Hand-over note: visit to the grounds department of a town with 14 pitches

They mark football, hockey and tennis lines by hand with string and a wheeled marker. Two people lose half a day per pitch. They want a robot that marks the lines by itself, while one groundsman stays in sight. We expect to sell 120 a year.

What it must do:
- Paint lines 50 to 120 mm wide, within 20 mm of the set-out, on bumpy ground.
- Carry 30 l of paint (up to 1.4 kg/l) and 4 l of rinsing water, 46 kg in all.
- Mark at 1 m/s, and run between pitches at 1.5 m/s.
- Climb 8 % banks with everything full.
- Work four hours on a charge.
- Mark 25 mm match turf, following 15 mm bumps, and rough grass of 50 mm.

Where it lives:
- Outdoors, 5 to 40 °C, in rain and paint mist: IP54.
- The narrowest gate on the way is 1.1 m clear.
- Two people lift it into a van: 70 kg at most when empty.

People:
- With a flat battery, one person must be able to push it home. Allow 300 N at the hands. Hand height must adjust by at least 150 mm, with 1.1 m inside that range.
- Emergency stop to ISO 13850, within reach from behind and from beside. Finger gaps to ISO 13854 at driven parts.
- Clipping a goalpost at marking speed must not put it out of use.

Money: factory cost under €8,000, and no more than €10,000 of tooling for the whole machine.

The maker is a small builder of outdoor machines, with machining, sheet work, welding and assembly in house. It has the usual suppliers for mouldings, castings, extrusions, forgings, rubber, printed parts, coating, circuit boards and catalogue components.

# The design

**What the brief loads onto the machine**

At the limits, 70 kg empty plus 46 kg of liquid weighs 1,140 N. On soft grass I allow a rolling drag of 10 %, and the bank adds 8 %: 0.18 × 1,140 = 205 N of push. I take 300 N on the front wheel and 420 N on each rear wheel, tripled for bumps. Anything held inside must stand 2 g upward or sideways.

**Painting beside the wheels**

A nozzle under the chassis would hide the line. Its spray shields are 240 mm high, and the straps under the paint tray hang 68 mm above the ground. So the nozzle sits on an arm, 205 mm outside the right tyre. With the widest line and the head fully inward, 205 − 75 − 60 = 70 mm still separates tyre and wet paint.

With the arm out the machine is over 1.11 m wide, too much for the gate. The arm therefore folds forward on a vertical pin, which brings the width to about 0.98 m.

**Holding 20 mm on bumpy ground**

Steering alone corrects too late. A chassis 5° off course at 1 m/s drifts 87 mm/s. A belt-driven carriage in the arm moves the nozzle ±75 mm at 200 mm/s. A moving mass of about 5 kg needs 10 N to reach that speed in 0.1 s, 15 N for friction and 4 N for a side slope. The 0.7 N m gearmotor gives about 70 N on a pulley of 60 mm per turn.

The satellite antenna rides on the same carriage, above the nozzle. At about 550 mm up, 1° of roll shifts it 10 mm. On a 1.3 m mast it would shift 23 mm, more than the whole allowance.

**Two driven wheels and a trailing one**

A steered front wheel needs another motor, gearbox and driver. Two separately driven rear wheels steer by speed difference, and the front fork only trails, by 60 mm. This serves the cost target. A sprung roller in a notched disc holds the fork straight. At about 80 N of spring force, a 19° flank and 38.5 mm radius, it takes 1.1 N m to leave the notch, or 18 N sideways at the tyre. In reverse the fork swings round and the tyre stands ahead of the bumper, so it can hit first when the machine sets off again; the control must hold a crawl until the fork is back.

Each rear wheel needs 205 N × 0.2 m / 2 = 20.5 N m. A 0.8 N m motor through 30:1 gives 24 N m, 22 N m after losses. The peak is 40 N m, and the reducer carries 45. Motor, brake and reducer sit inside the hub, so no chain runs through grass and paint. The wheel's plane lies between the two 85 mm hub bearings.

The brake holds 1.3 × 30 = 39 N m, so a dead machine would be locked. An 8 mm pull-out pin therefore joins each hub to its drive. At 40 N m and 41 mm radius it sees 980 N, or 19 MPa. With both pins out the machine rolls freely, but it has no brake either. A hand brake on the rear wheels themselves, worked from the handlebar and lockable for parking, must stop the machine on the bank: 0.08 × 1,140 = 91 N to hold it and 116 kg × 1 m/s² = 116 N to slow it, 207 N in all, or 207 N × 0.2 m / 2 = 20.7 N m at each wheel. The kind of brake, its room at the hubs and the pull at its lever are still to be worked out.

**Sheet and tube, with no moulds**

A moulded hull would use up the tooling allowance by itself. Laser-cut and folded sheet needs none, and 120 a year suits it. Turned and milled pieces come from bar and plate. The handle console and belt clamp are printed in nylon.

Aluminium keeps the mass down. Frame, box and arm hold about 18.6 kg of it. Steel of 1.2 mm instead of 1.9 mm weighs 1.84 times as much, which would bring the machine to about 76 kg.

The rails are 25 × 50 × 3 mm 6061 tube with a section modulus of 5,020 mm³. At the rear cradle strap, 900 N on the front wheel at 663 mm, shared by two rails, gives 59 MPa, with no relief from the weight between them. I allow 80 MPa beside a weld; fatigue there is still to be worked out.

The paint tray hangs between the rails on two straps of 6.35 mm sheet, close to the axle for grip. The rear strap takes about 360 N. Treated as hinged at its ends, it sees 27 N m. At 40 mm wide, like the front strap, that would be 99 MPa at rest. Its stiff corners lower that, but bumps triple the load. Without their help that is 3 × 99 = 297 MPa, past the yield of 193, so the rear strap is 80 mm wide: 149 MPa, with the tray's welds kept out at its sides.

**An arm that gives way**

The arm is a closed box of 1.9 to 4.76 mm sheet, riveted and screwed. Struck from ahead, it swings back 5° against a rubber buffer and returns to its lock. A full breakaway has no room: the tyre is 36 mm behind, and about 30 mm remain after 5°.

**Shields for two kinds of grass**

Two steel shields set the line's width on threaded cross rods. They hang on a sprung link with 43 mm of float. With the head up they stand 35 mm above the ground, in the tips of rough grass. Lowered 55 mm, they can travel from 20 mm below ground level to 23 mm above, so they ride on short turf.

**Keeping paint from electrics**

Tap, filter and regulator stand outside the box's rear wall, and the pump sits in a drained well open to the rear. No paint hose enters the electrical room. Laps are sealed, and the lid squeezes a 5 mm foam seal to 3.5 mm.

Drives, arm, handle and antennas unplug at the rear wall. Arm cables cross the hinge in one loom over its axis, so folding twists rather than pulls them. The paint hose crosses in a free loop.

**Stopping**

Buttons on the handlebar and on the box's left side, and pressure-sensitive edges on nose and arm, open a safety relay without software. It cuts drives and pump and closes brakes and valve. Five ultrasonic sensors see 2 m. At 2 m/s² the machine stops from 1.5 m/s in 0.56 m. The edges give less than their 12 mm, so they can't prevent a blow at speed: deeper ones or slower running must be worked out.

**Bought parts, assembly and service**

Wheels, motors, reducers, brakes, bearings, pump, valves, containers, battery, sensors and most electronics are catalogue items. The frame is welded and coated first. Then come box, nose, drives (closed on the bench), electronics panel, lid, arm, handle and containers. A rim comes off without opening its drive.

**Check against the brief**

- Line width: the shields set 50 to 120 mm, with a spanner; a nozzle whose fan and flow fill 120 mm at 1 m/s is still to be chosen and tested.
- 20 mm accuracy: to be tested.
- Payload: the containers hold it, and the 80 mm rear strap carries it by the sum, at 149 of 193 MPa; it is to be tested on rough ground.
- Speed: met, 95 rpm on a 400 mm tyre is 2.0 m/s, against 1.5 m/s.
- 8 % bank: not shown; 20.5 of 22 N m leaves 7 %, on a guessed drag. The drag must be measured, and above 11 % the drives need more lasting torque; grip on wet grass is to be tested.
- Four hours: missed by the sum, the draw still to be tested; 768 Wh allows 192 W on average. With full containers on soft grass, the wheels alone take 114 N × 1 m/s = 114 W before losses, and the pump up to 48 W, so losses and brakes would more than use up the rest. A larger battery is needed, sized from the measured draw; it may need more room in the box.
- Turf: met in travel for one 15 mm bump at a time, with −20 to +23 mm on match turf and 35 mm clearance in rough grass. Under the right tyre such a bump lifts the nozzle by up to 20 mm, so a hollow beside it is too much. The float must reach 20 + 15 = 35 mm down, without losing upward travel.
- IP54 and temperature: to be tested. The slide's motor bridge is for short peaks; a held stall ends in its thermal cut-out.
- Gate: met, 0.98 m folded, of 1.1 m.
- Empty mass: open. The model below comes to 60.6 kg by estimate, but still lacks the hand brake, tyre guards, larger battery and raised stop buttons; all four must be added before release, within the 9.4 kg left, and the machine weighed with them.
- Pushing: met on the level with both pins out, at 0.1 × 1,140 = 114 N of 300 N, but missed on a bank, where nothing holds the machine without its hand brake. 300 N on the handle is to be tested.
- Hand height: met, about 1,036 to 1,224 mm: 188 mm of travel, against 150 mm, with 1.1 m inside.
- Emergency stop: provided behind, missed beside. The left button stands 335 mm above the ground, where ISO 13850 recommends at least 0.6 m, and the right side has none. Each side needs a raised one; conformity is to be tested.
- Finger gaps: 25 mm at the ends of the slide's slots. Between the right tyre and the arm's rivet heads there are 34 mm, and 30 mm after the 5° swing. With arm and hinge 20 mm further back it would be 14 mm, closing to 10 mm, where no guard fits. Missed at the rails, which stand 18 mm beside the tyres, and about 20 mm at their rear ends. The machine must stay under the operator's eye. A flat plate on the rail would only move the trap inward, to the rim. Fixed guards must follow tyre and rim closely and not pack with mud; their shape is still to be worked out, and tried on wet ground.
- Goalpost at 1 m/s: to be tested. I estimate 165 MPa against a yield of 193, with higher local peaks. At 1.5 m/s the arm would bend, and its sensor alone isn't enough: the control must bar that speed while the arm is out.
- Factory cost and tooling: not costed; both must be, against €8,000 and €10,000. Folded sheet, the passive fork and catalogue parts serve it.

The fork's bearings are not sized for a kerb at full speed. That load must be calculated and the bearings chosen for it before release.

design.py (build123d, millimetres) builds the pieces and their assembly, and ends with product, the parts list, where each made piece names the folder of its shop programs. Part 1 of 6:

FILE: design.py
"""Three-wheeled sports field line marking robot. x forward, y left, z up; origin on the ground under the rear axle."""
import math
from collections import defaultdict
from functools import cache

from build123d import *


# ---------------------------------------------------------------- sizes

# Sheet: stock gauges, and the inside radius that each is bent to
THIN, MID, THICK, HEAVY, DISC_T, LINK_T = 1.9, 3.04, 4.76, 6.35, 7.94, 12.7
SHIELD_T, AXLE_PLATE_T = THIN, HEAVY
BEND_R = {THIN: 2, MID: 4, THICK: 6, HEAVY: 10}
EDGE_BREAK = 0.3  # on the open edges of pieces too large for the tumbler: filed and brushed by hand before bending, welding and coating
COAT_PLAY, SEAM = 0.3, 0.3  # between coated pieces that nest, and in a butt seam
CLEAR = {3: 3.4, 4: 4.5, 5: 5.5, 6: 6.6, 8: 9, 12: 12.5}  # screw clearance holes
PITCH = {3: 0.5, 4: 0.7, 5: 0.8, 6: 1, 8: 1.25, 12: 1.75, 16: 2}
RIVET_HOLE, CLINCH_HOLE, GLAND_HOLE = 4.2, {4: 5.4, 5: 6.4}, 16.2
ARM_GRIPS = {"Rivet 4x6.1": 2 * MID, "Rivet 4x6.7": THIN + THICK}  # as set: both heads bear on the sheets
PRESS, HUB_PRESS, SLIP = 0.02, 0.045, 0.02  # on the diameter of bearing seats
WASHER = {4: (4.3, 9, 0.8), 5: (5.3, 10, 1), 8: (8.4, 16, 1.6), 12: (13, 24, 2.5)}  # ISO 7089: bore, outside, thickness
LARGE_WASHER = {5: (5.3, 15, 1.2), 6: (6.4, 18, 1.6)}  # ISO 7093
FINGER_GAP = 25  # ISO 13854: what a driven part leaves to a fixed one

# Wheels
REAR_D, REAR_W, TRACK = 400, 100, 650  # tyre 4.00-8
RIM_D, RIM_FLANGE_D, RIM_W, RIM_DISC_T, VALVE_R, VALVE_TIP = 202, 232, 64, 3, 93, 54  # rim 2.50-8
FRONT_D, FRONT_W, FRONT_RIM_D, FRONT_HUB_W = 270, 85, 104, 70  # tyre 4.10/3.50-4
AXLE_Z, STEM_X, TRAIL = REAR_D / 2, 813, 60

# Box, from the middle of its rear bottom edge
BOX_X, BOX_Z, BOX_L, BOX_HALF, BOX_H = 400, 135, 300, 260, 260
SIDE_L, CORNER_ANGLE, SLOPE_ANGLE, TAB = 160, 28, 50, 18
BOX_INNER = BOX_HALF - THIN
NOSE_RISE = (BOX_L - SIDE_L) * math.tan(math.radians(SLOPE_ANGLE))
RIVET_EDGE, REAR_RIVETS_Z, FLOOR_RIVETS_X, SLOPE_RIVETS_X, FRONT_RIVETS_Z = 13, (130, 180, 230), (30, 80, 130), (185, 215, 245, 275), (190, 230)
DIVIDER_X, DIVIDER_SCREWS_X, DIVIDER_SCREWS_Z = 154, 143, (115, 172, 230)
BOX_BOLTS_X, BRACKET_BOLT_X = (22, 64, 120), -27
RAIL_BOLTS_X = [BOX_X + x for x in (BRACKET_BOLT_X, *BOX_BOLTS_X)]
CHARGE_AT, SWITCH_AT, SIDE_STOP_AT = (72, 135), (100, 190), (44, 200)  # x, z on the left side, which the folded arm leaves free
BREATHER_AT, WALL_PLUGS_AT, WALL_PLUG_HOLE = (44, 218), ((178, 75), (178, 160), (255, 160)), 12  # x, z on the right side, and on both cut-back corners
PORTS = {"right motor": ("Motor", -208, 65), "left motor": ("Motor", 208, 65), "handle": ("Signal", 208, 115), "arm": ("Arm", -208, 125), "valve": ("Signal", -208, 165),
         "receiver": ("Coax", -208, 205), "modem": ("Coax", -236, 145)}  # kind, y, z of the sockets in the rear wall
PLUGS, PLUG_FOOT, PLUG_GRIP = {"Motor": (15, 1, 18, 55), "Arm": (15, 1, 18, 45), "Signal": (12, 1, 15, 45), "Coax": (11.1, 0.907, 15, 32)}, 5, 9  # thread, pitch, outside, length
NOSE_GLAND, DRAIN_AT = (42, 198), (22, -215)
TAP_AT, FILTER_AT, REGULATOR_AT, FITTING_PITCH, TAP_DECKS = (-125, 150), (-55, 150), (-125, 212), 32, (17, 38)  # outside the rear wall
PUMP_AT, PUMP_FEET, PUMP_PORT, PUMP_PORTS_Z = (68, -114), (74, 58), (-47, 56), (25, 52)
WELL_HALF, WELL_L, WELL_H, WELL_MOUTH, WELL_GLAND_Y, WELL_DRAIN = 78, 124, 88, (148, (12, 82)), -160, (8, (100, -170))  # the pump's bay, open to the rear
BATTERY_AT, BATTERY, BATTERY_FOOT, BATTERY_HOOK = (79, 90), (130, 195, 170), 14, (30, 35)
PAD, PAD_GAP = (30, 26, 3), 2  # foam under each hook
HOOK_TOP = BATTERY[2] + PAD_GAP + THIN
UNITS = {"Wheel driver": (115, 165, 120, 100, 30), "Satellite receiver": (-160, 185, 55, 80, 24), "Modem": (-150, 95, 70, 50, 22),
         "Safety relay": (-50, 90, 80, 45, 35), "Contactor": (50, 86, 60, 45, 42), "Fuse holder": (140, 86, 70, 28, 25)}  # y, z, width, height, depth
UNIT_EDGE = 8  # from a unit's end to its screw
BOARD_AT, BOARD, BOARD_T, BOARD_EDGE, STANDOFF_H = (-45, 180), (150, 100), 1.6, 5, 10
SOCKETS = {"slide motor": (-50, -41), "pump": (-30, -41), "valve": (-10, -41), "relay": (10, -42), "power": (32, -41), "logic": (56, -41), "arm": (-60, -5), "modem": (-60, 18),
           "receiver": (-55, 42), "right corner": (-30, 42), "left corner": (-10, 42), "right sensor": (12, 42), "left sensor": (32, 42), "CAN": (56, 42)}  # on the controller board
GROMMETS, GROMMET_HOLE = ((212, 125), (212, 175), (-212, 150), (-212, 198), (115, 234)), 28

# Lid, from the middle of the rear edge of its underside
LID_GAP, LID_PLAY, LID_SKIRT, GASKET_T, GASKET_W, LID_OPEN = 3.5, 3.5, 25, 5, 9, 110
THUMB_NOTCH_Y, THUMB_NOTCH_D, GLIDE_AT = -130, 22, (85, -14)
LEAF_T, LEAF_W, KNUCKLE_D, PIANO_L, PIANO_RIVETS_Y, PIANO_EDGE = 1.2, 22, 5, 480, (-225, -135, -45, 45, 135, 225), 15
LATCH_X, LATCH_HOLE, CAM_Z, CAM_REACH, CAM_SQUARE = 257, 16.2, -17, 30, 8
CAM_HALF, CAM_RAMP, KEEPER_W, KEEPER_LAP, KEEPER_DROP, KEEPER_PITCH = 10, (0.8, 20), 50, 3, 22, 30  # the ramp: its edge's thickness and its angle
KEEPER_Z = BOX_H + LID_GAP + CAM_Z + MID + THIN
PANEL_AT, PANEL, PANEL_T, PANEL_LAP = (205, -105), (110, 120), 2, 14
STAY_W, STAY_LID, STAY_WALL = 16, (44, 245), (78, 210)  # pivots: x, z in the box
STAY_GAP, STAY_NECK, STAY_COLLAR, STAY_NOTCH, STAY_LUG_W, STAY_RIVET_PITCH = 7, 8, 5.5, 7, 46, 30
STAY_Y = STAY_GAP - BOX_INNER

# Welded frame
RAIL_W, RAIL_H, RAIL_WALL, RAIL_REAR, RAIL_FRONT, TUBE_R = 25, 50, 3, -125, 548, 2
SHIM_T, SHIM, SPACER_T, SPACER_D = 0.76, (140, 46), 2.66, 36  # the box slides loosely over the rails, and shims fill the gaps
RAIL_OUTER = BOX_INNER - SHIM_T
RAIL_INNER = RAIL_OUTER - RAIL_W
SOCKET, SOCKET_WALL, SOCKET_L, SOCKET_FOOT, LEAN, BRACE_AT, KNOB_AT = 40, 2, 465, (-48, 178), 20, 130, 405
HANDLE_Y = RAIL_INNER - SOCKET / 2
GUSSET = [(-123, 0), (-44, 0), (-90, 110, 6), (-118, 110, 6)]
AXLE_PLATE_D, CABLE_X, CABLE_HOLE, MOTOR_CABLE_D, RAIL_SLEEVE_D, VENT_D = 140, 24, 25, 11, 14, 4
STRAPS_X, STRAP_W, REAR_STRAP_W, STRAP_Z, STRAP_TOP, STRAP_EYE = (90, 240), 40, 80, 68, 300, 18  # the rear strap carries most of the paint
TRAY_REAR, TRAY_FRONT, TRAY_HALF, TRAY_H = -50, 385, 176, 35
TRAY_FLOOR = STRAP_Z + HEAVY + THIN
TANK, TANK_X, TANK_R = (300, 344, 328), 104, 16
PAYLOAD_KG, TRAY_LOAD = 46, 470  # 30 l of paint at 1.4 kg/l and 4 l of water; newtons, with both containers
FILLER_AT, LANCE_AT, RETURN_AT, SUCTION_D, SUCTION_L = (74, -125), (95, 0), (88, -62), 12, 460
BOTTLE, BOTTLE_AT, BOTTLE_GLAND_Y, HOLDER_H = (116, 176, 230), (320, 82), 9, 70

# Wheel drive, z outward from its cover
DRIVE_Y = RAIL_OUTER + AXLE_PLATE_T + THIN
NECK_D, NECK_BORE, NECK_COLLAR, NECK_THREAD, NECK_THREAD_L, ANGLE_PLUG = 22, 18, (24, 1.5), (16, 1.5), 10, (27, 45)  # the angled plug: height and length of its side body
NECK_END = RAIL_INNER - 3 - DRIVE_Y
FLANGE_D, FLANGE_T, DRIVE_PCD, DRIVE_BOLT_ANGLES = 130, 8, 112, (55, 125, 235, 305)
SEAL, SEAL_Z = (90, 115, 9), 9.5
BEARINGS = {"6817": (85, 110, 13), "6005": (25, 47, 12), "6001": (12, 28, 8), "625": (5, 16, 5)}  # bore, outside, width
HUB_BEARINGS_Z, HUB_SHOULDER_D, HOUSING_L, END_WALL_Z = (20, 63), 104, 76, 66
SHIELD_SEAT_D, BRAKE_ROOM_D, END_SHIELD_Z, END_SHIELD_T = 72, 73, 27, 10
SHIELD_PLAY, SHIELD_SCREW_Z, SHIELD_SCREW_ANGLES, DOG_SCREW_L, DOG = 0.04, 34, (60, 180, 300), 8, (2.5, 2)  # ISO 4028 set screws M4: the dog point's diameter and length
DOG_HOLE = (DOG[0] + 0.05, DOG[1] + 1)
STATOR, STATOR_Z, ROTOR, ROTOR_Z = (42, 69, 25), 39, (16, 41, 20), 42
STACK_END, GLUE, WINDING_ROOM_D, ROTOR_COLLAR = ROTOR_Z + ROTOR[2], 0.05, 66, (19, 3)  # stator and rotor stop on shoulders at the stack's end
BRAKE_D, BRAKE_L, BRAKE_PCD, ENCODER_Z, ENCODER_PITCH, ENCODER_BOARD = 52, 19, 44, 4, 61, (16, 68)
SHAFT_Z, SHAFT_END, BRAKE_SEAT, PINION_SEAT, FLAT = 14, 88, 10, 10, 0.8
CARRIER_Z, CARRIER_D, CARRIER_PEG, MAGNET_SEAT = 8, 8, (5, 5), (6.1, 1.5)
REDUCER_D, REDUCER_L, REDUCER_PCD, REDUCER_PILOT, RATIO = 90, 32, 58, 24, 30
HUB_D, HUB_Z, HUB_FLANGE_D, HUB_FLANGE_Z, HUB_FLANGE_T, RIM_PILOT, WHEEL_PCD = 124, 9, 176, 80, 10, 140, 158
CAP_Z = HUB_FLANGE_Z + HUB_FLANGE_T + RIM_DISC_T
CAP_D, CAP_ROOM_D, CAP_SPIGOT, CAP_PCD, CAP_RIM_T, CAP_INSIDE, CAP_END, END_CAP = 110, 102, 112, 126, 6, 116, 129, (52, 5)
CAP_BUSH, CAP_GASKET, CAP_GASKET_GAP, BEARING_FLOAT = (35.06, 39, 12), (35.2, 51, 2), 1.5, 0.3
DRIVE_FLANGE_Z, DRIVE_FLANGE, DRIVE_BOSS_D, DRIVE_BOSS_END = 109, (100, 6), 35, CAP_END + CAP_GASKET_GAP
DRIVE_PIN_D, DRIVE_PIN_R, DRIVE_PIN_HOLE, DRIVE_PIN_THREAD = 8, 41, 8.03, 16
O_RING, O_RING_Z, O_RING_GROOVE = (108, 2), 84, (108.7, 2.65)  # bore and cord; floor and width
OUTPUT_D, OUTPUT_END, KEY, KEYWAY_DEPTH = 20, DRIVE_BOSS_END - 0.5, (6, 20), 2.8  # DIN 6885 key 6 x 6
DOWEL_SEAT, DOWEL_HOLE = 4.98, 5.03  # ISO 2338 dowels 5: pressed in the housing, free in the axle plate
LEAD_SLOT_R, LEAD_SLOT_W, LEAD_SLOT_ANGLE, ENCODER_SOCKET_Y = 30, 7.5, 36, 15

# Nose
DECK_Z, NOSE_X, NOSE_HALF, NOSE_TAPER, NOSE_LIP, DECK_SLOPE_L = BOX_Z + NOSE_RISE, 920, 72, 26, 30, 175
CHEEK_DROP, CHEEK_ARCH_X, CHEEK_TAIL_X, CHEEK_ARCH_R, CHEEK_IN = 25, 790, 600, 260, 2
NOSE_BOLTS, TYRE_WINDOW = ((40, 165), (140, 195)), (110, (45, 150))  # down the slope, and to each side
HOOD_L, HOOD_HALF, HOOD_H, HOOD_FOOT, HOOD_SCREWS_X, HOOD_SCREWS_Y, HOOD_PLUG_D = 200, 63, 63, 19, (35, 175), 75, 40
SONAR_Y, SONAR_Z, SONAR_D, CORNER_SONAR, ARM_SONAR = 36, 32, 18, (155, 210), (-300, 408)  # in the nose; y, z in the box's front and in the arm's floor
NOSE_PLATE, NOSE_PLATE_EDGE = (116, 50), 7
BUMPER_L, BUMPER_DROP, EDGE_W, EDGE_H = 130, 20, 18, 12
EDGE_RAIL_T, EDGE_NIPPLE, EDGE_HOLE, BUMPER_SCREWS_Y, BUMPER_LEAD_X = 6, (7, 6), 8, (-40, 40), 888  # the bumper is a pressure-sensitive edge, screwed from behind
CROWN_Z, CROWN_L, CROWN_T, FORK_INNER = 283, 84, DISC_T, 100
CROWN_SCALLOP, CROWN_HOLE, STEM_BEVEL = (-22, 36), 25, 5
HEAD_TUBE_D, HEAD_FLANGE_D, HEAD_PCD, HEAD_FOOT, HEAD_TOP = 58, 90, 76, 3, 48  # heights over the crown
STEM_BEARINGS_Z, STEM_COLLAR_D, DISC_Z, DISC_SEAT, STEM_TOP, STEM_FLAT, CLIP_T, CLIP_GROOVE = (7, 33), 31, 49, 20, 77, 8.5, 1.75, 49.5
HEAD_FLANGE_TOP = DECK_Z - THICK - CROWN_Z
DISC_D, FLANK_R, FLANK_AT, NOTCH_R = 80, 38, (5, 15), 4.5  # the notch's flanks are arcs that meet the roller at about 19 degrees all the way
ROD_D, ROD_L, ROD_Z, ROD_NOSE, ROD_BORE, ROLLER_LIFT = 24, 64, 336, 6, (16.5, 38), 2.5
ROD_FLAT, ROD_FLAT_END = -ROLLER_LIFT - BEARINGS["625"][2] / 2, -11  # the roller sits on the rod's axis
ROD_PIN, ROD_PIN_X, ROD_PIN_FLAT = (5, 40), 30, 10  # a dowel across the guide keeps the rod from turning
ROD_PIN_SEAT = 4.9  # tighter than a seat in metal, as acetal creeps and grows in the sun
ROLLER_R = BEARINGS["625"][1] / 2
ROLLER_X = STEM_X + FLANK_AT[0] - math.sqrt((FLANK_R + ROLLER_R) ** 2 - FLANK_AT[1] ** 2)
ROD_STROKE = ROLLER_X + ROLLER_R + DISC_D / 2 - STEM_X
GUIDE_X, GUIDE, GUIDE_BACK, GUIDE_SCREWS, ROD_SPARE = 703, (58, 48, 52), 2.5, (46, 18), 0.5
CENTRING_L = ROLLER_X + ROD_NOSE - ROD_L + ROD_BORE[1] - GUIDE_X - GUIDE_BACK

# Handle, z along the uprights from the sockets' foot
UPRIGHT, UPRIGHT_L, UPRIGHT_FOOT, HANDLE_TRAVEL, SLOT_W = 35, 770, 215, 100, 8.5
CLAMP, CLAMP_BELOW, CLAMP_ABOVE, TANG, TANG_L, PINCH_Z, SLIT = 45, 28, 30, 30.6, 40, 20, 2
CLAMP_PLATE, CLAMP_TAIL, TAIL_SCREW_AT, UPRIGHT_WAY = (28, 40), 10, 15, UPRIGHT_L - 70
BAR_D, BAR_WALL, BAR_L, GRIP_L, LEVER_Y = 22, 2, 776, 120, -252
BAR_AT = UPRIGHT_FOOT + UPRIGHT_L + CLAMP_BELOW
CONSOLE_X, CONSOLE_HALF, CONSOLE_Z, CONSOLE_WALL, CONSOLE_GAP = (-28, 72), 145, (-28, 32), 3, 0.3
CONSOLE_SKIRT, SKIRT_T, SKIRT_PLAY = (-8, 5), 2, 0.4  # the top laps the base and sheds the rain
SADDLE_Y, SADDLE_X, BUTTON_AT = 75, 18, (38, 120)
STOP_Y, STOP_BOX_W, STOP_BOX_X, STOP_BOX_Z = -168.5, 40, (-18, 60), (-18, 32)  # beside the console, clear of the tablet
SADDLE_PEG, MOUNT_PAD, CONSOLE_GLAND, STOP_GLAND_Y = 8, 8, (46, 95), -123
MOUNT_X, MOUNT_PITCH, LOWER_BALL, UPPER_BALL, TABLET, TABLET_TILT, TABLET_OFF = 45, 32, (98, 50), (66, 96), (165, 230, 14), 49, 34

# Arm hinge, from the pin's middle
HINGE_X, HINGE_Y, FOLD = 435, -288, 90  # far enough forward to leave a finger's room between arm and tyre
ROOT, ROOT_WALL, ROOT_X, ROOT_OUT = (40, 80), 4, (-189, 12), 27
BUSH, BUSH_FLANGE, PIN_PLAY, END_PLAY = (12, 14, 5), (8, 1), 0.05, 0.8  # the flange: wider than the bore by, and thick
LOCK_AT, FOLD_LOCK_R, LOCK_D, LOCK_LIFT = (-75, -7), 19, 6, 6  # one plunger locks the arm out, one folded
GIVE, BUFFER, BUFFER_X, BUFFER_HOLE, BUFFER_STUD = 5, (40, 50), -135, 48, 23  # struck from ahead, the arm swings back by this angle against its buffer, and returns to the lock
LUG_GAP, LUG_R, LUG_FRONT, LUG_REAR, LUG_TAIL = ROOT[1] + 2 * BUSH_FLANGE[1] + END_PLAY, 31, 60, -90, -22
PIN_GRIP = LUG_GAP + 2 * THICK + END_PLAY
ROOT_BOLTS = [(x, z) for x in (-173, -45) for z in (-22, 22)]

# Arm, from the ground under the middle of its back
ARM_X, ARM_Y = 326, HINGE_Y - ROOT_OUT
ARM_HALF, ARM_L, ARM_FOOT, ARM_TOP, BEAM_Z, LEG_W, LEG_FOOT_W, KNEE_R, ARM_FLANGE = 90, 380, 150, 485, 420, 58, 46, 60, 24
LEG_LEAN = math.degrees(math.atan2(LEG_W - LEG_FOOT_W, BEAM_Z - ARM_FOOT))
ARM_RIVETS_Z, LEG_RIVETS_Z, END_RIVETS_Z, ARM_RIVET_EDGE = (410, 450), range(165, 376, 30), (433, 453), 18
LINER_PLAY, LINER_EDGE, FLOOR_Z, FLOOR_TOP, FLOOR_START, FLOOR_SCREWS_Y, FLOOR_SCREWS_Z = 0.2, 9, 390, 436, -53, (-130, -230, -330), 428  # they close leg and beam
END_FOOT, FLOOR_SHIFT = FLOOR_Z + THIN + SEAM, 5  # the floor laps the liner, and is drawn out under the end plate before it drops
ROOT_PLATE_HALF, ROOT_PLATE_TOP, ROOT_PLATE_FOOT, FOOT_RIVETS_X, FOOT_RIVETS_Y = 79, 246, 40, (-60, -30, 0, 30, 60), -30
ARM_EDGE_Y, ARM_EDGE_Z, ARM_EDGE_CAP, ARM_EDGE_SCREWS_Y, ARM_EDGE_LEAD_Y = (-ARM_L, -26), 448, 26, (-70, -200, -330), -45
COVER_LIP, COVER_SCREWS_Y, COVER_SCREWS_Z, WHIP_AT = 22, (-60, -320), 471, (43, -20)
END_PANEL_T, END_PANEL_Z, END_PANEL_SCREWS, HOSE_WAY = 4, 424, (68, 436), (66, 470)
CABLE_WAY, COAX_WAY, HOSE_GROMMET_HOLE = (-15, 300), (14, 380), 12
LOOM_D, LOOM_CLIP_REACH, CLIP_WALL, BOX_CLIP_AT, ARM_CLIP_AT = 11, 14, 1.6, (-248, 190), (54, 414)  # the loom is held on each side of the hinge: y, z on the box, x, z on the arm
LEAD_D, LEAD_CLIP_REACH = 4, 9
JUNCTION, JUNCTION_AT, JUNCTION_PITCH, JUNCTION_PLUG, JUNCTION_LEADS = (50, 52, 36), (40, 296), 16, (10, 20), 30  # in the leg; its leads lie so far off the back
SLIDE_Y, SLIDE_Z, SLIDE_TRAVEL, GUIDE_RODS_X, GUIDE_ROD_D = -265, 445, 75, (-28, 48), 16
GUIDE_ROD_L, STOP_TUBE = ARM_L - 2 * MID, (15.6, 23.6)
CARRIAGE_X, CARRIAGE_Y, CARRIAGE_T, WINDOW, SLEEVE = (-46, 79), (-15, 109), 26, (10, 50, 52, 68), (16.06, 18, 15)
BELT_X, MOTOR_Y, BELT_SPAN, PULLEY_D, BELT_T, BELT_W, BELT_PITCH, BELT_LEAD = -60, -33, 300, 18.34, 1.4, 9, 3, 60  # HTD 660-3M on 20 teeth
SHELF_Z, SHELF_X, SHELF_DROP, SHELF_SCREWS_Z, MOTOR_PCD, HOME_AT = 428.5, (-79, -25), 34, 405, 28, (-37, -88)
SHELF_SCREWS_X = (SHELF_X[0] + 10, SHELF_X[1] - 10)
BELT_CLAMP_Y, BELT_CLAMP_TEETH, BELT_CLAMP_T, BELT_CLAMP_PITCH, BELT_CLAMP_Z = 60, 11, 12, 18, -9
BELT_CLAMP_L, BELT_CLAMP_TOP = BELT_CLAMP_TEETH * BELT_PITCH + 1, BELT_W / 2 + 0.3  # both ends lie between two teeth
BELT_KEEPER_LAP, BELT_KEEPER_T, WIPER, WIPER_FOOT, SLOT_PLAY = 10, 4, (22, 228, 0.8), (8, 2), 3
NOZZLE_X, POST_D, POST_L, POST_STUD, STUD_PITCH, ANTENNA_D, TNC_X = -6, 20, 54, (15.875, 15), 2.309, 160, -46  # stud: 5/8-11 UNC
STRUTS_X, STRUT_Y, STRUT_D, STRUT_FOOT = (-12, 32), 98, 16, 290
HEAD_DROP, STRUT_SEAT, HEAD_BLOCK_H = 55, 14, 32  # the head is set down the struts until the shields ride on the turf, with float left both ways

# Spray head, from the float pivot on the nozzle's line
PIVOT_X, PIVOT_Z, FLOAT = 411, 165, (0, 32)  # on its lower stop the nozzle stands upright under the antenna
SHIELD_GAP, SHIELD_R, SHIELD_HALF, SHIELD_NOSE, INNER_SHIELD_SET = 100, 223, 131, 17, 6
CROSS_ROD, CROSS_ROD_PITCH, CROSS_ROD_L, CROSS_ROD_HOLE = (-107, 93), 50, 155, 8.3
FLOAT_BUSH, FLOAT_COLLAR, FLOAT_PLAY, FLOAT_STUD, SPANNER = (12, 14, 5), (20, 3), 0.6, 16, 17
STOP_PIN, SPRING_POST, ANCHOR_D, ANCHOR_NECK = (-55, 20), (-47, 112), 6, 3.5
FLOAT_SPRING_L = math.dist(STOP_PIN, SPRING_POST) - 4
WIDEST_LINE, THIN_NUT = 120, 4  # each shield is set from 25 to 60 beside the nozzle
LINK_Y = math.ceil(WIDEST_LINE / 2 + SHIELD_T + THIN_NUT)
PARK_AT, PARK_THREAD_L = (-18, 72), 8  # the plunger that holds the shields up for travel
HEAD_STRUTS_X = [ARM_X + x - PIVOT_X for x in STRUTS_X]
HEAD_BLOCK_X, HEAD_BLOCK_BACK, HEAD_BLOCK_PITCH = (HEAD_STRUTS_X[0] - 16, HEAD_STRUTS_X[1] + 11), STRUT_Y + 10, (16, 18)
HEAD_BLOCK_Z = STRUT_FOOT + HEAD_DROP + HEAD_BLOCK_H / 2 - PIVOT_Z
HEAD_PLATE_Y = LINK_Y + LINK_T + BUSH_FLANGE[1] + FLOAT_PLAY / 2 + FLOAT_COLLAR[1]
JOURNAL_END, SPRING_Y = FLOAT_COLLAR[1] + LINK_T + 2 * BUSH_FLANGE[1] + FLOAT_PLAY, HEAD_PLATE_Y + THICK + 7
LANCE_X = ARM_X + NOZZLE_X - PIVOT_X
LANCE_D, LANCE_Z, LANCE_L, G18 = 14, 5, 130, (9.73, 0.907)  # G1/8 ports
NOZZLE_BLOCK_X, NOZZLE_BLOCK_W, NOZZLE_BLOCK_Z = (-117, -75), 24, (31, 105)


# ---------------------------------------------------------------- features and frames

def sin(angle):
    return math.sin(math.radians(angle))


def cos(angle):
    return math.cos(math.radians(angle))


def tan(angle):
    return math.tan(math.radians(angle))


X, Y, Z = Vector(1, 0, 0), Vector(0, 1, 0), Vector(0, 0, 1)
UP = (Align.CENTER, Align.CENTER, Align.MIN)
SIDES = (-1, 1)  # right, left


def on(point, z=Z, x=None):
    """A place at a point, with its z axis that way."""
    return Location(Plane(origin=point, z_dir=z, x_dir=x if x is not None else (Y if abs(Vector(z).X) > 0.99 else Y.cross(Vector(z)) if abs(Vector(z).Y) < 0.99 else X)))


def above(places, height):
    """The same places, so much further out."""
    return [p * Pos(0, 0, height) for p in places]


def behind(places, grip):
    """The places of the nuts for screws at these places."""
    return [p * Pos(0, 0, -grip) * Rot(180, 0, 0) for p in places]


def circle_of(pcd, angles, z=0):
    return [(pcd / 2 * cos(a), pcd / 2 * sin(a), z) for a in angles]


def outline(points):
    """A closed sketch. A corner (x, y, r) is rounded, or chamfered if r is negative."""
    with BuildSketch() as sketch:
        Polygon(*[p[:2] for p in points], align=None)
        for x, y, r in (p for p in points if len(p) > 2):
            corner = sketch.vertices().sort_by_distance((x, y, 0))[0]
            fillet(corner, r) if r > 0 else chamfer(corner, -r)
    return sketch.sketch


def symmetric(half):
    """The whole outline, from the corners of its right half."""
    return [*half, *[(-p[0], *p[1:]) for p in reversed(half)]]


def wall(plane, points, t):
    extrude(plane * outline(points), amount=t, dir=plane.z_dir)


def setback(t, angle=90):
    """From the outside corner of a bend to where its radius begins."""
    return (BEND_R[t] + t) * tan(angle / 2)


def fold(plane, p, q, angle, t):
    """Bends a sheet up along its edge p-q. Gives the next wall's plane: origin in the middle of the bend's end, y outward."""
    a, b, n = plane.from_local_coords(p), plane.from_local_coords(q), plane.z_dir
    centre, along = (a + b) / 2 + n * (t + BEND_R[t] if angle > 0 else -BEND_R[t]), (a - b).normalized()
    axis = Axis(centre, along if angle > 0 else -along)
    revolve(Face(Wire.make_polygon([a, b, b + n * t, a + n * t])), axis, abs(angle))
    return Plane(origin=centre + ((a + b) / 2 - centre).rotate(axis, abs(angle)), x_dir=along, z_dir=n.rotate(axis, abs(angle)))


def flange(plane, p, q, angle, t, length, corner=3):
    """A bend with a plain wall after it."""
    half, beyond = math.dist(p, q) / 2, fold(plane, p, q, angle, t)
    wall(beyond, symmetric([(half, 0), (half, length, corner) if corner else (half, length)]), t)
    return beyond


def both_edges(half, start, end):
    """The right and the left edge of a symmetric wall."""
    return [((half, start), (half, end)), ((-half, end), (-half, start))]


def break_edges(sheet, t, size, relief=8):
    """Chamfers a sheet's outline on both faces, bar the bends' reliefs. With size 0 it stays as the laser leaves it."""
    if size:
        cut = [face for face in sheet.faces() if any(abs(edge.length - t) < 1e-4 for edge in face.edges())]
        rims = {edge for face in cut for edge in face.edges() if edge.length > relief}
        chamfer([edge for face in sheet.faces() if face not in cut for edge in face.outer_wire().edges() if edge in rims], size)


def holes(d, places, depth):
    with Locations(*places):
        Hole(d / 2, depth)


def tapped(d, places, depth, pitch=None):
    """Blind threads, drilled three pitches deeper."""
    pitch = pitch or PITCH[d]
    holes(d, places, depth)
    holes(round(d - pitch, 1), places, depth + 3 * pitch)


def turned(points, mode=Mode.ADD):
    """A profile of (radius, z) turned about z."""
    revolve(Plane.XZ * outline(points), Axis.Z, mode=mode)


def block(x, y, z, r=0, mode=Mode.ADD):
    """A block between two values on each axis, its upright edges rounded."""
    corners = [(x[0], y[0]), (x[1], y[0]), (x[1], y[1]), (x[0], y[1])]
    extrude(Plane.XY.offset(z[0]) * outline([(*c, r) if r else c for c in corners]), amount=z[1] - z[0], dir=Z, mode=mode)


def span(size, middle=0):
    return middle - size / 2, middle + size / 2


def peg(d, start, end, mode=Mode.ADD):
    """A round from one point to another."""
    with Locations(on(start, (Vector(end) - Vector(start)).normalized())):
        Cylinder(d / 2, math.dist(tuple(start), tuple(end)), align=UP, mode=mode)


def hexagon(flats, z0, z1, mode=Mode.ADD):
    wall_points = [p[:2] for p in circle_of(flats / cos(30), range(0, 360, 60))]
    extrude(Plane.XY.offset(z0) * outline(wall_points), amount=z1 - z0, dir=Z, mode=mode)


def box_tube(w, h, thickness, z0, z1):
    block(span(w), span(h), (z0, z1), TUBE_R)
    block(span(w - 2 * thickness), span(h - 2 * thickness), (z0, z1), mode=Mode.SUBTRACT)


def ring(bore, outside, length, edge=0):
    """A plain sleeve, standing on z = 0."""
    with BuildPart() as part:
        turned([(bore / 2, 0), (outside / 2, 0, -edge) if edge else (outside / 2, 0), (outside / 2, length, -edge) if edge else (outside / 2, length), (bore / 2, length)])
    return part.part


def curved_slot(plane, radius, start, sweep, width, depth):
    with BuildSketch() as slot:
        SlotArc(Edge.make_circle(radius, start_angle=start, end_angle=start + sweep), width)
    extrude(plane * slot.sketch, amount=depth, both=True, mode=Mode.SUBTRACT)


def box_half_width(x):
    """Outside of the box's cut-back corners."""
    return BOX_HALF - (x - SIDE_L) * tan(CORNER_ANGLE)


def nose_half_width(x):
    return NOSE_HALF + (NOSE_X - x) * tan(NOSE_TAPER)


BOX = Pos(BOX_X, 0, BOX_Z)
LID = BOX * Pos(0, 0, BOX_H + LID_GAP)
PIANO_AXIS = (-KNUCKLE_D / 2, BOX_H + LID_GAP + THIN + KNUCKLE_D / 2)  # x, z in the box
NOSE = Pos(BOX_X + BOX_L, 0, DECK_Z)
STEM = Pos(STEM_X, 0, CROWN_Z)
FRONT_AXLE = on((STEM_X - TRAIL, 0, FRONT_D / 2), Y)
HANDLE = Pos(SOCKET_FOOT[0], 0, SOCKET_FOOT[1]) * Rot(0, -LEAN, 0)
BAR = Pos((HANDLE * Pos(0.5, 0, BAR_AT)).position)
HINGE = Pos(HINGE_X, HINGE_Y, AXLE_Z)
ARM = Pos(ARM_X, ARM_Y, 0)
CARRIAGE = ARM * Pos(0, SLIDE_Y, SLIDE_Z)
HEAD = Pos(PIVOT_X, ARM_Y + SLIDE_Y, PIVOT_Z)
LINER = Plane(origin=(0, -LEG_FOOT_W, ARM_FOOT), x_dir=-X, z_dir=(0, cos(LEG_LEAN), sin(LEG_LEAN)))
ROOT_PLATE = Plane.XZ.offset(MID)

# Hole patterns: each place lies on the face under the fastener's head
SIDE_RIVETS = [on((x, s * BOX_HALF, z), Y * s) for s in SIDES for x, z in [*[(RIVET_EDGE, z) for z in REAR_RIVETS_Z], *[(x, RIVET_EDGE) for x in FLOOR_RIVETS_X]]]
SIDE_RIVETS += [on((BOX_L - RIVET_EDGE, s * box_half_width(BOX_L - RIVET_EDGE), z), (sin(CORNER_ANGLE), s * cos(CORNER_ANGLE), 0), Z) for s in SIDES for z in FRONT_RIVETS_Z]
SIDE_RIVETS += [on((x, s * box_half_width(x), (x - SIDE_L) * tan(SLOPE_ANGLE) + TAB), (sin(CORNER_ANGLE), s * cos(CORNER_ANGLE), 0), Z) for s in SIDES for x in SLOPE_RIVETS_X]
DIVIDER_SCREWS = [on((DIVIDER_SCREWS_X, s * BOX_HALF, z), Y * s) for s in SIDES for z in DIVIDER_SCREWS_Z]
BOX_BOLTS = [on((x, s * BOX_HALF, AXLE_Z - BOX_Z), Y * s) for s in SIDES for x in BOX_BOLTS_X]
PORT_PLACES = {name: on((0, y, z), -X) for name, (_, y, z) in PORTS.items()}
GLAND_PLACES = [on((BOX_L, s * NOSE_GLAND[0], NOSE_GLAND[1]), X) for s in SIDES]
CORNER_SONARS = [on((BOX_L, s * CORNER_SONAR[0], CORNER_SONAR[1]), X) for s in SIDES]
WALL_PLUGS = [on((x, s * box_half_width(x), z), (sin(CORNER_ANGLE), s * cos(CORNER_ANGLE), 0), Z) for s in SIDES for x, z in WALL_PLUGS_AT]
BOX_CLIP, ARM_CLIP = on((0, *BOX_CLIP_AT), -X, -Z), on((ARM_CLIP_AT[0], 0, ARM_CLIP_AT[1]), Y, -X)
LID_GLIDES = [on((GLIDE_AT[0], s * (BOX_HALF + LID_PLAY + THIN), GLIDE_AT[1]), Y * s) for s in SIDES]
SHIELD_SCREWS = [Rot(0, 0, a) * on((SHIELD_SEAT_D / 2, 0, SHIELD_SCREW_Z), X) for a in SHIELD_SCREW_ANGLES]
DOG_HOLES = [Pos(0, 0, -END_SHIELD_Z) * p for p in SHIELD_SCREWS]
WELL_GLAND = on((PUMP_AT[0], WELL_GLAND_Y, WELL_H))
WELL_RIVETS = [p for s in SIDES for p in (on((0, PUMP_AT[1] + s * 55, WELL_H + RIVET_EDGE - THIN), -X), on((WELL_L + RIVET_EDGE - THIN, PUMP_AT[1] + s * 55, 0), -Z),
                                          on((PUMP_AT[0], PUMP_AT[1] + s * (WELL_HALF - RIVET_EDGE), 0), -Z))]
KEEPER_RIVETS = [on((BOX_L, s * KEEPER_PITCH / 2, KEEPER_Z - KEEPER_DROP + 7), X) for s in SIDES]
FITTING_SCREWS = [on((THIN, y + s * FITTING_PITCH / 2, z), X) for y, z in (TAP_AT, FILTER_AT, REGULATOR_AT) for s in SIDES]
PUMP_SCREWS = [on((PUMP_AT[0] + i * PUMP_FEET[0] / 2, PUMP_AT[1] + j * PUMP_FEET[1] / 2, 0), -Z) for i in SIDES for j in SIDES]
STRAP_HALF = BATTERY[1] / 2 + 0.5 + THIN
BATTERY_SCREWS = [on((BATTERY_AT[0], BATTERY_AT[1] + s * (STRAP_HALF + BATTERY_FOOT), 0), -Z) for s in SIDES]
WALL_LEAF_RIVETS = [on((-LEAF_T, y, BOX_H - PIANO_EDGE), -X) for y in PIANO_RIVETS_Y]
LID_LEAF_RIVETS = [on((PIANO_EDGE + 1, y, THIN + LEAF_T)) for y in PIANO_RIVETS_Y]
PANEL_GRID = [(i, j) for i in (-1, 0, 1) for j in (-1, 0, 1) if i or j]
PANEL_RIVETS = [on((PANEL_AT[0] + i * (PANEL[0] - PANEL_LAP) / 2, PANEL_AT[1] + j * (PANEL[1] - PANEL_LAP) / 2, THIN + PANEL_T)) for i, j in PANEL_GRID]
STAY_LUG_Y = STAY_Y + THIN + STAY_COLLAR
STAY_RIVETS = [on((STAY_LID[0] + s * STAY_RIVET_PITCH / 2, STAY_LUG_Y + 14, THIN)) for s in SIDES]
STAY_SCREW = on((STAY_WALL[0], -BOX_HALF, STAY_WALL[1]), -Y)
SLOPE_OUT = Vector(sin(SLOPE_ANGLE), 0, -cos(SLOPE_ANGLE))
NOSE_SCREWS = [on(Vector(-down * cos(SLOPE_ANGLE), s * y, -down * sin(SLOPE_ANGLE)) + SLOPE_OUT * THICK, SLOPE_OUT) for down, y in NOSE_BOLTS for s in SIDES]
HOOD_SCREWS = [on((x, s * HOOD_SCREWS_Y, THIN)) for x in HOOD_SCREWS_X for s in SIDES]
HEAD_SCREWS = [on(Vector(p) + X * (STEM_X - BOX_X - BOX_L)) for p in circle_of(HEAD_PCD, (45, 135, 225, 315))]
GUIDE_PLACES = [on((GUIDE_SCREWS[0], s * GUIDE_SCREWS[1], GUIDE[2])) for s in SIDES]
GUIDE_PIN = on((ROD_PIN_X, -ROD_PIN[1] / 2, ROD_Z - DECK_Z + ROD_PIN_FLAT + 0.1 + ROD_PIN[0] / 2), Y)
BUMPER = on((NOSE_X - BOX_X - BOX_L, 0, -BUMPER_DROP), X)
BUMPER_SCREWS = behind([BUMPER * Pos(y, 0, 0) for y in BUMPER_SCREWS_Y], THICK)
NOSE_PLATE_HOLES = [(i * (NOSE_PLATE[0] / 2 - NOSE_PLATE_EDGE), j * (NOSE_PLATE[1] / 2 - NOSE_PLATE_EDGE)) for i in SIDES for j in SIDES]
NOSE_RIVETS = [on((HOOD_L + THIN, y, SONAR_Z + z), X) for y, z in NOSE_PLATE_HOLES]
ARM_RIVETS = [on((s * ARM_HALF, -ARM_RIVET_EDGE, z), X * s) for s in SIDES for z in ARM_RIVETS_Z]
LEG_RIVETS = [on((s * ARM_HALF, -ARM_RIVET_EDGE, z), X * s) for s in SIDES for z in LEG_RIVETS_Z]
FLOOR_SCREWS = [on((s * ARM_HALF, y, FLOOR_SCREWS_Z), X * s) for s in SIDES for y in FLOOR_SCREWS_Y]
FLOOR_HALF = ARM_HALF - MID - COAT_PLAY
FLOOR_SONAR = on((FLOOR_HALF, *ARM_SONAR), X)
ARM_GLANDS = [on((x, 0, z), Y) for x, z in (CABLE_WAY, COAX_WAY)]
JUNCTION_SCREWS = [on((JUNCTION_AT[0] + s * JUNCTION_PITCH, 0, JUNCTION_AT[1]), Y) for s in SIDES]
END_RIVETS = [on((s * ARM_HALF, ARM_RIVET_EDGE - ARM_L, z), X * s) for s in SIDES for z in END_RIVETS_Z]
COVER_SCREWS = [on((s * (ARM_HALF + COAT_PLAY + THIN), y, COVER_SCREWS_Z), X * s) for s in SIDES for y in COVER_SCREWS_Y]
ROOT_SCREWS = [on((HINGE_X - ARM_X + x, -MID - THICK, AXLE_Z + z), -Y) for x, z in ROOT_BOLTS]
BUFFER_STUD_WAY = on((HINGE_X - ARM_X + BUFFER_X, 0, AXLE_Z), Y)
FOOT_RIVETS = [on((x, FOOT_RIVETS_Y, ARM_FOOT), -Z) for x in FOOT_RIVETS_X]
ROD_SCREWS = [[on((x, y, SLIDE_Z), way) for x in GUIDE_RODS_X] for y, way in ((0, Y), (-ARM_L, -Y))]
SHELF_SCREWS = [[on((x, y, SHELF_SCREWS_Z), way) for x in SHELF_SCREWS_X] for y, way in ((0, Y), (-ARM_L, -Y))]
PANEL_SCREWS = [on((s * END_PANEL_SCREWS[0], -ARM_L - END_PANEL_T, END_PANEL_SCREWS[1]), -Y) for s in SIDES]
MOTOR_SCREWS = [on(Vector(p) + Vector(BELT_X, MOTOR_Y, 0)) for p in circle_of(MOTOR_PCD, (45, 135, 225, 315), SHELF_Z)]
BELT_CLAMP_SCREWS = [on((CARRIAGE_X[0] - BELT_CLAMP_T, BELT_CLAMP_Y + s * BELT_CLAMP_PITCH / 2, BELT_CLAMP_Z), -X) for s in SIDES]
BELT_KEEPER_SCREWS = [on((CARRIAGE_X[0] + BELT_KEEPER_LAP / 2, BELT_CLAMP_Y + s * BELT_CLAMP_L / 2, CARRIAGE_T / 2 + BELT_KEEPER_T)) for s in SIDES]
HEAD_BLOCK_SCREWS = [on((sum(HEAD_STRUTS_X) / 2 + i * HEAD_BLOCK_PITCH[0] / 2, HEAD_PLATE_Y, HEAD_BLOCK_Z + j * HEAD_BLOCK_PITCH[1] / 2), -Y) for i in SIDES for j in SIDES]
CROSS_RODS = [(CROSS_ROD[0], CROSS_ROD[1] - k * CROSS_ROD_PITCH) for k in (0, 1)]
CONSOLE_SCREWS = [(i * SADDLE_X, j * SADDLE_Y) for i in SIDES for j in SIDES]
CONSOLE_GLANDS = [on((CONSOLE_GLAND[0], y, CONSOLE_Z[0]), -Z) for y in (STOP_GLAND_Y, -CONSOLE_GLAND[1], CONSOLE_GLAND[1])]
CONSOLE_DRAIN = on((CONSOLE_GLAND[0], 0, CONSOLE_Z[0]), -Z)


def unit_screws(name):
    y, z, width = UNITS[name][:3]
    return [on((DIVIDER_X, y + s * (width / 2 - UNIT_EDGE), z), -X) for s in SIDES]


def board_holes():
    return [(i * (BOARD[0] / 2 - BOARD_EDGE), j * (BOARD[1] / 2 - BOARD_EDGE)) for i in SIDES for j in SIDES]


def stay_reach(angle):
    """From the stay's pivot on the lid to its pin in the wall."""
    x, z = STAY_LID[0] - PIANO_AXIS[0], STAY_LID[1] - PIANO_AXIS[1]
    return math.dist((PIANO_AXIS[0] + x * cos(angle) - z * sin(angle), PIANO_AXIS[1] + x * sin(angle) + z * cos(angle)), STAY_WALL)


# ---------------------------------------------------------------- welded frame

@cache
def make_side_rail():
    with BuildPart() as part:
        box_tube(RAIL_W, RAIL_H, RAIL_WALL, RAIL_REAR, RAIL_FRONT)
        holes(CABLE_HOLE, [on((0, 0, CABLE_X), X)], RAIL_W)
        holes(RAIL_SLEEVE_D, [on((0, 0, x), X) for x in RAIL_BOLTS_X], RAIL_W)
    return part.part


@cache
def make_rail_sleeve():
    """Keeps the box's bolts from crushing the rail."""
    return ring(CLEAR[8], RAIL_SLEEVE_D, RAIL_W, 1.5)  # weld chamfers, dressed flush


@cache
def make_rail_shim():
    middle = (BOX_BOLTS_X[0] + BOX_BOLTS_X[-1]) / 2
    with BuildPart() as part:
        block(span(SHIM[0], middle), span(SHIM[1]), (0, SHIM_T), 3)
        holes(CLEAR[8], [(x, 0) for x in BOX_BOLTS_X], SHIM_T)
    return part.part


@cache
def make_bracket_spacer():
    """Under the hinge bracket, where it reaches back past the box."""
    return ring(CLEAR[8], SPACER_D, SPACER_T)


@cache
def make_rear_tube():
    with BuildPart() as part:
        box_tube(RAIL_W, RAIL_H, RAIL_WALL, -RAIL_INNER, RAIL_INNER)
        holes(VENT_D, [on((RAIL_W / 2, 0, 0), X)], 2 * RAIL_WALL)  # weld vent
    return part.part


@cache
def make_socket_brace():
    with BuildPart() as part:
        box_tube(RAIL_W, RAIL_H, RAIL_WALL, SOCKET - RAIL_INNER, RAIL_INNER - SOCKET)
        holes(VENT_D, [on((RAIL_W / 2, 0, 0), X)], 2 * RAIL_WALL)  # weld vent
    return part.part


@cache
def make_handle_socket():
    with BuildPart() as part:
        box_tube(SOCKET, SOCKET, SOCKET_WALL, 0, SOCKET_L)
        chamfer(part.edges().filter_by(Plane.XY), EDGE_BREAK)
        holes(SLOT_W, [on((SOCKET / 2, 0, KNOB_AT), X)], 2 * SOCKET_WALL)
        holes(CLEAR[5], [on((SOCKET / 2, 0, TAIL_SCREW_AT), X)], 2 * SOCKET_WALL)
    return part.part


@cache
def make_socket_gusset():
    with BuildPart() as part:
        wall(Plane.XY, GUSSET, THICK)
    return part.part


@cache
def make_axle_plate():
    with BuildPart() as part:
        Cylinder(AXLE_PLATE_D / 2, AXLE_PLATE_T, align=UP)
        holes(CLEAR[6], circle_of(DRIVE_PCD, DRIVE_BOLT_ANGLES), AXLE_PLATE_T)
        holes(DOWEL_HOLE, circle_of(DRIVE_PCD, (90, 270)), AXLE_PLATE_T)  # the drive's dowels
        holes(CABLE_HOLE, [(CABLE_X, 0)], AXLE_PLATE_T)
        holes(CLEAR[8], circle_of(DRIVE_PCD, (0, 180)), AXLE_PLATE_T)  # for the heads of the drive cover's screws
    return part.part

def cradle_strap(width, edge):
    half, leg = RAIL_INNER - setback(HEAVY), STRAP_TOP - STRAP_Z - setback(HEAVY)
    with BuildPart() as part:
        wall(Plane.XY, symmetric([(half, -width / 2), (half, width / 2)]), HEAVY)
        for p, q in both_edges(half, -width / 2, width / 2):
            flange(Plane.XY, p, q, 90, HEAVY, leg, corner=STRAP_W / 2 - 1)
        holes(STRAP_EYE, [on((0, 0, STRAP_TOP - STRAP_Z - STRAP_W / 2), X)], RAIL_INNER)
        break_edges(part, HEAVY, edge)
    return part.part


@cache
def make_cradle_strap(edge=EDGE_BREAK):
    return cradle_strap(STRAP_W, edge)


@cache
def make_rear_strap(edge=EDGE_BREAK):
    return cradle_strap(REAR_STRAP_W, edge)


@cache
def make_tank_tray(edge=EDGE_BREAK):
    s = setback(THIN)
    x, y = (TRAY_FRONT - TRAY_REAR) / 2 - s, TRAY_HALF - s
    with BuildPart() as part:
        wall(Plane.XY, symmetric([(x, -y), (x, y)]), THIN)
        for p, q in [*both_edges(x, 2 - y, y - 2), ((x - 2, y), (2 - x, y)), ((2 - x, -y), (x - 2, -y))]:
            flange(Plane.XY, p, q, 90, THIN, TRAY_H - s, corner=6)
        with GridLocations(300, 200, 2, 2):
            Hole(10, THIN)  # drains, clear of the straps
        break_edges(part, THIN, edge)
    return part.part


@cache
def make_bottle_holder():
    s = setback(THIN)
    with BuildPart() as part:
        wall(Plane.XY, [(s, 0), (BOTTLE[1] - 4, 0), (BOTTLE[1] - 4, HOLDER_H, 6), (s, HOLDER_H)], THIN)
        side = fold(Plane.XY, (s, HOLDER_H), (s, 0), 90, THIN)
        wall(side, [(-HOLDER_H / 2, 0), (HOLDER_H / 2, 0), (HOLDER_H / 2, BOTTLE[0] - 6, 6), (-HOLDER_H / 2, BOTTLE[0] - 6)], THIN)
    return part.part


# ---------------------------------------------------------------- box and lid

def mitred_flanges(plane, p, q, angle, length, mitres):
    """A flange on the right edge p-q and its twin on the left. At p and q their tips are set in by the mitres."""
    half = math.dist(p, q) / 2
    for k, ends in ((1, (p, q)), (-1, ((-q[0], q[1]), (-p[0], p[1])))):
        wall(fold(plane, *ends, angle, THIN), [(k * half, 0), (k * (half - mitres[0]), length), (k * (mitres[1] - half), length), (-k * half, 0)], THIN)


@cache
def make_box_shell(edge=EDGE_BREAK):
    """Floor, rear, slope and front; each laps the side walls with a riveted flange."""
    lap_angle = math.degrees(math.acos(sin(SLOPE_ANGLE) * sin(CORNER_ANGLE)))
    s, s_slope, s_front = setback(THIN), setback(THIN, SLOPE_ANGLE), setback(THIN, 90 - SLOPE_ANGLE)
    half, floor_end, wide = BOX_INNER - s, SIDE_L - s_slope, BOX_INNER - SEAM
    notch = [AXLE_Z - BOX_Z - s + k * (RAIL_H / 2 + 1) for k in SIDES]
    slope_l = (BOX_L - SIDE_L) / cos(SLOPE_ANGLE) - s_slope - s_front
    skin = THIN / cos(CORNER_ANGLE)
    front_half = box_half_width(BOX_L) - skin - setback(THIN, 90 - CORNER_ANGLE)
    front_h = BOX_H - NOSE_RISE - s_front
    lap = setback(THIN, lap_angle) * math.hypot(1, tan(CORNER_ANGLE) * cos(SLOPE_ANGLE))
    border = lambda v: (box_half_width(SIDE_L + (v + s_slope) * cos(SLOPE_ANGLE)) - skin - lap, v)
    with BuildPart() as part:
        wall(Plane.XY, [(s, -half), (floor_end, -half), (floor_end, half), (s, half)], THIN)
        for p, q in (((s + 1, -half), (floor_end - 1, -half)), ((floor_end - 1, half), (s + 1, half))):
            flange(Plane.XY, p, q, 90, THIN, TAB)
        rear = fold(Plane.XY, (s, half), (s, -half), 90, THIN)
        wall(rear, symmetric([(half, 0), (wide, s), (wide, notch[0]), (RAIL_INNER - 1, notch[0]), (RAIL_INNER - 1, notch[1]), (half, notch[1]), (half, BOX_H - s)]), THIN)
        for p, q in both_edges(half, notch[1], BOX_H - s):
            flange(rear, p, q, 90, THIN, TAB)
        slope = fold(Plane.XY, (floor_end, -half), (floor_end, half), SLOPE_ANGLE, THIN)
        wall(slope, symmetric([(half, 0), border(4), border(slope_l - 1), (front_half, slope_l)]), THIN)
        mitred_flanges(slope, border(4), border(slope_l - 1), lap_angle, TAB, (TAB + 2, 8))
        front = fold(slope, (front_half, slope_l), (-front_half, slope_l), 90 - SLOPE_ANGLE, THIN)
        wall(front, symmetric([(front_half, 0), (front_half, front_h)]), THIN)
        mitred_flanges(front, (front_half, 1), (front_half, front_h), 90 - CORNER_ANGLE, TAB + 2, (9, 0))
        holes(RIVET_HOLE, SIDE_RIVETS + WALL_LEAF_RIVETS + KEEPER_RIVETS + WELL_RIVETS, 5)
        holes(GLAND_HOLE, [*GLAND_PLACES, *PORT_PLACES.values()], 3)
        holes(CLEAR[4], FITTING_SCREWS + PUMP_SCREWS, 3)
        holes(CLEAR[5], [*BATTERY_SCREWS, BOX_CLIP], 3)
        holes(SONAR_D + 0.3, CORNER_SONARS, 3)
        holes(CLEAR[6], [Pos(BOX_L, 0, NOSE_RISE) * p for p in NOSE_SCREWS], 8)
        holes(12.2, [DRAIN_AT], THIN)
        holes(WELL_DRAIN[0], [WELL_DRAIN[1]], THIN)
        mouth = [(PUMP_AT[1] + k * WELL_MOUTH[0] / 2, z, 4) for k, z in zip((-1, 1, 1, -1), sorted(2 * WELL_MOUTH[1]))]
        extrude(Plane.YZ * outline(mouth), amount=THIN, dir=X, mode=Mode.SUBTRACT)
        break_edges(part, THIN, edge)
    return part.part


@cache
def make_pump_well():
    """Walls the pump and its hose joints off from battery and electronics; x runs across the box, y forward."""
    s, top = setback(THIN), Plane(origin=(0, PUMP_AT[1], WELL_H), x_dir=Y, z_dir=-Z)
    half, rear, front, drop = WELL_HALF - s, THIN + s, WELL_L - s, WELL_H - THIN - 2 * s
    with BuildPart() as part:
        wall(top, symmetric([(half, rear), (half, front)]), THIN)
        flange(top, (1 - half, rear), (half - 1, rear), -90, THIN, TAB)
        end = fold(top, (half - 1, front), (1 - half, front), 90, THIN)
        wall(end, symmetric([(half - 1, 0), (WELL_HALF, s), (WELL_HALF, drop)]), THIN)
        flange(end, (WELL_HALF, drop), (-WELL_HALF, drop), -90, THIN, TAB)
        for k, (p, q) in zip((1, -1), both_edges(half, rear + 1, front - 1)):
            side, length = fold(top, p, q, 90, THIN), (front - rear) / 2 - 1
            back, ahead = k * (length + 1 + rear - THIN - SEAM), -k * (length + 1 + s - THIN - 2 * SEAM)
            wall(side, [(k * length, 0), (back, s), (back, drop - s), (k * length, drop), (-k * length, drop), (ahead, drop - s), (ahead, s), (-k * length, 0)], THIN)
            flange(side, (length, drop), (-length, drop), 90, THIN, TAB)
        holes(RIVET_HOLE, WELL_RIVETS, 5)
        holes(GLAND_HOLE, [WELL_GLAND], THIN)
    return part.part


def box_side(side, edge):
    """A side wall with its cut-back front corner."""
    s = setback(THIN, CORNER_ANGLE)
    corner_l, rise = (BOX_L - SIDE_L) / cos(CORNER_ANGLE) - s, cos(CORNER_ANGLE) * tan(SLOPE_ANGLE)
    plane, k = Plane(origin=(0, side * BOX_HALF, 0), x_dir=X, z_dir=Y * -side), side
    with BuildPart() as part:
        wall(plane, [(0, 0), (SIDE_L - s, 0), (SIDE_L - s, k * BOX_H), (0, k * BOX_H)], THIN)
        corner = fold(plane, *[(SIDE_L - s, 0), (SIDE_L - s, k * BOX_H)][::k], CORNER_ANGLE, THIN)
        wall(corner, [(k * (BOX_H / 2 - z), v) for z, v in ((0, 0), (corner_l * rise, corner_l), (BOX_H, corner_l), (BOX_H, 0))], THIN)
        holes(RIVET_HOLE, SIDE_RIVETS, 3)
        holes(CLEAR[4], DIVIDER_SCREWS, 3)
        holes(CLEAR[8], BOX_BOLTS, 3)
        holes(WALL_PLUG_HOLE, WALL_PLUGS, 3)
        if side < 0:
            holes(12.2, [on((BREATHER_AT[0], -BOX_HALF, BREATHER_AT[1]), Y)], 3)
            holes(CLEAR[5], [STAY_SCREW], 3)
        else:
            holes(22.3, [on((x, BOX_HALF, z), Y) for x, z in (SWITCH_AT, SIDE_STOP_AT)], 3)
            holes(12.2, [on((CHARGE_AT[0], BOX_HALF, CHARGE_AT[1]), Y)], 3)
        break_edges(part, THIN, edge)
    return part.part


@cache
def make_right_side(edge=EDGE_BREAK):
    return box_side(-1, edge)


@cache
def make_left_side(edge=EDGE_BREAK):
    return box_side(1, edge)


@cache
def make_divider():
    half, top = BOX_INNER - COAT_PLAY - setback(THIN), BOX_H - 6
    plane = Plane(origin=(DIVIDER_X + THIN, 0, 0), x_dir=-Y, z_dir=-X)
    with BuildPart() as part:
        wall(plane, symmetric([(half, THIN), (half, top)]), THIN)
        for p, q in both_edges(half, 100, top - 4):
            flange(plane, p, q, 90, THIN, TAB + 2)
        holes(CLINCH_HOLE[4], DIVIDER_SCREWS, 5)
        holes(CLEAR[4], [p for name in UNITS for p in unit_screws(name)], 3)
        holes(4.2, [on((DIVIDER_X, BOARD_AT[0] + u, BOARD_AT[1] + v), X) for u, v in board_holes()], 3)  # standoffs
        holes(GROMMET_HOLE, [on((DIVIDER_X, y, z), X) for y, z in GROMMETS], 3)
    return part.part


def lid_corners(inset, rear):
    """The box's plan, set in by so much, from the rear right corner round to the rear left."""
    half, front = BOX_HALF - inset, BOX_L - inset
    knee = SIDE_L - inset * tan(CORNER_ANGLE / 2)
    right = [(rear, -half), (knee, -half), (front, -half + (front - knee) * tan(CORNER_ANGLE))]
    return right + [(x, -y) for x, y in reversed(right)]


@cache
def make_lid(edge=EDGE_BREAK):
    corners = lid_corners(setback(THIN) - LID_PLAY - THIN, 0)
    with BuildPart() as part:
        wall(Plane.XY, corners, THIN)
        for p, q in zip(corners, corners[1:]):
            along = (Vector(q) - Vector(p)).normalized()
            flange(Plane.XY, tuple(Vector(p) + along)[:2], tuple(Vector(q) - along)[:2], -90, THIN, LID_SKIRT - setback(THIN), corner=0)
        holes(RIVET_HOLE, LID_LEAF_RIVETS + PANEL_RIVETS + STAY_RIVETS + LID_GLIDES, 5)
        holes(THUMB_NOTCH_D, [on((BOX_L + LID_PLAY, THUMB_NOTCH_Y, THIN - LID_SKIRT), X)], 3)
        holes(LATCH_HOLE, [(LATCH_X, 0)], THIN)
        block(span(PANEL[0] - 2 * PANEL_LAP, PANEL_AT[0]), span(PANEL[1] - 2 * PANEL_LAP, PANEL_AT[1]), (0, THIN), 6, Mode.SUBTRACT)  # radio window
        break_edges(part, THIN, edge)
    return part.part


@cache
def make_lid_gasket():
    with BuildPart() as part:
        wall(Plane.XY, lid_corners(1 - LID_PLAY, 0), GASKET_T)
        extrude(outline(lid_corners(GASKET_W + 1 - LID_PLAY, GASKET_W)), amount=GASKET_T, dir=Z, mode=Mode.SUBTRACT)
    return part.part


@cache
def make_inset_panel():
    with BuildPart() as part:
        block(span(PANEL[0]), span(PANEL[1]), (0, PANEL_T), 6)
        holes(RIVET_HOLE, [(i * (PANEL[0] - PANEL_LAP) / 2, j * (PANEL[1] - PANEL_LAP) / 2) for i, j in PANEL_GRID], PANEL_T)
    return part.part
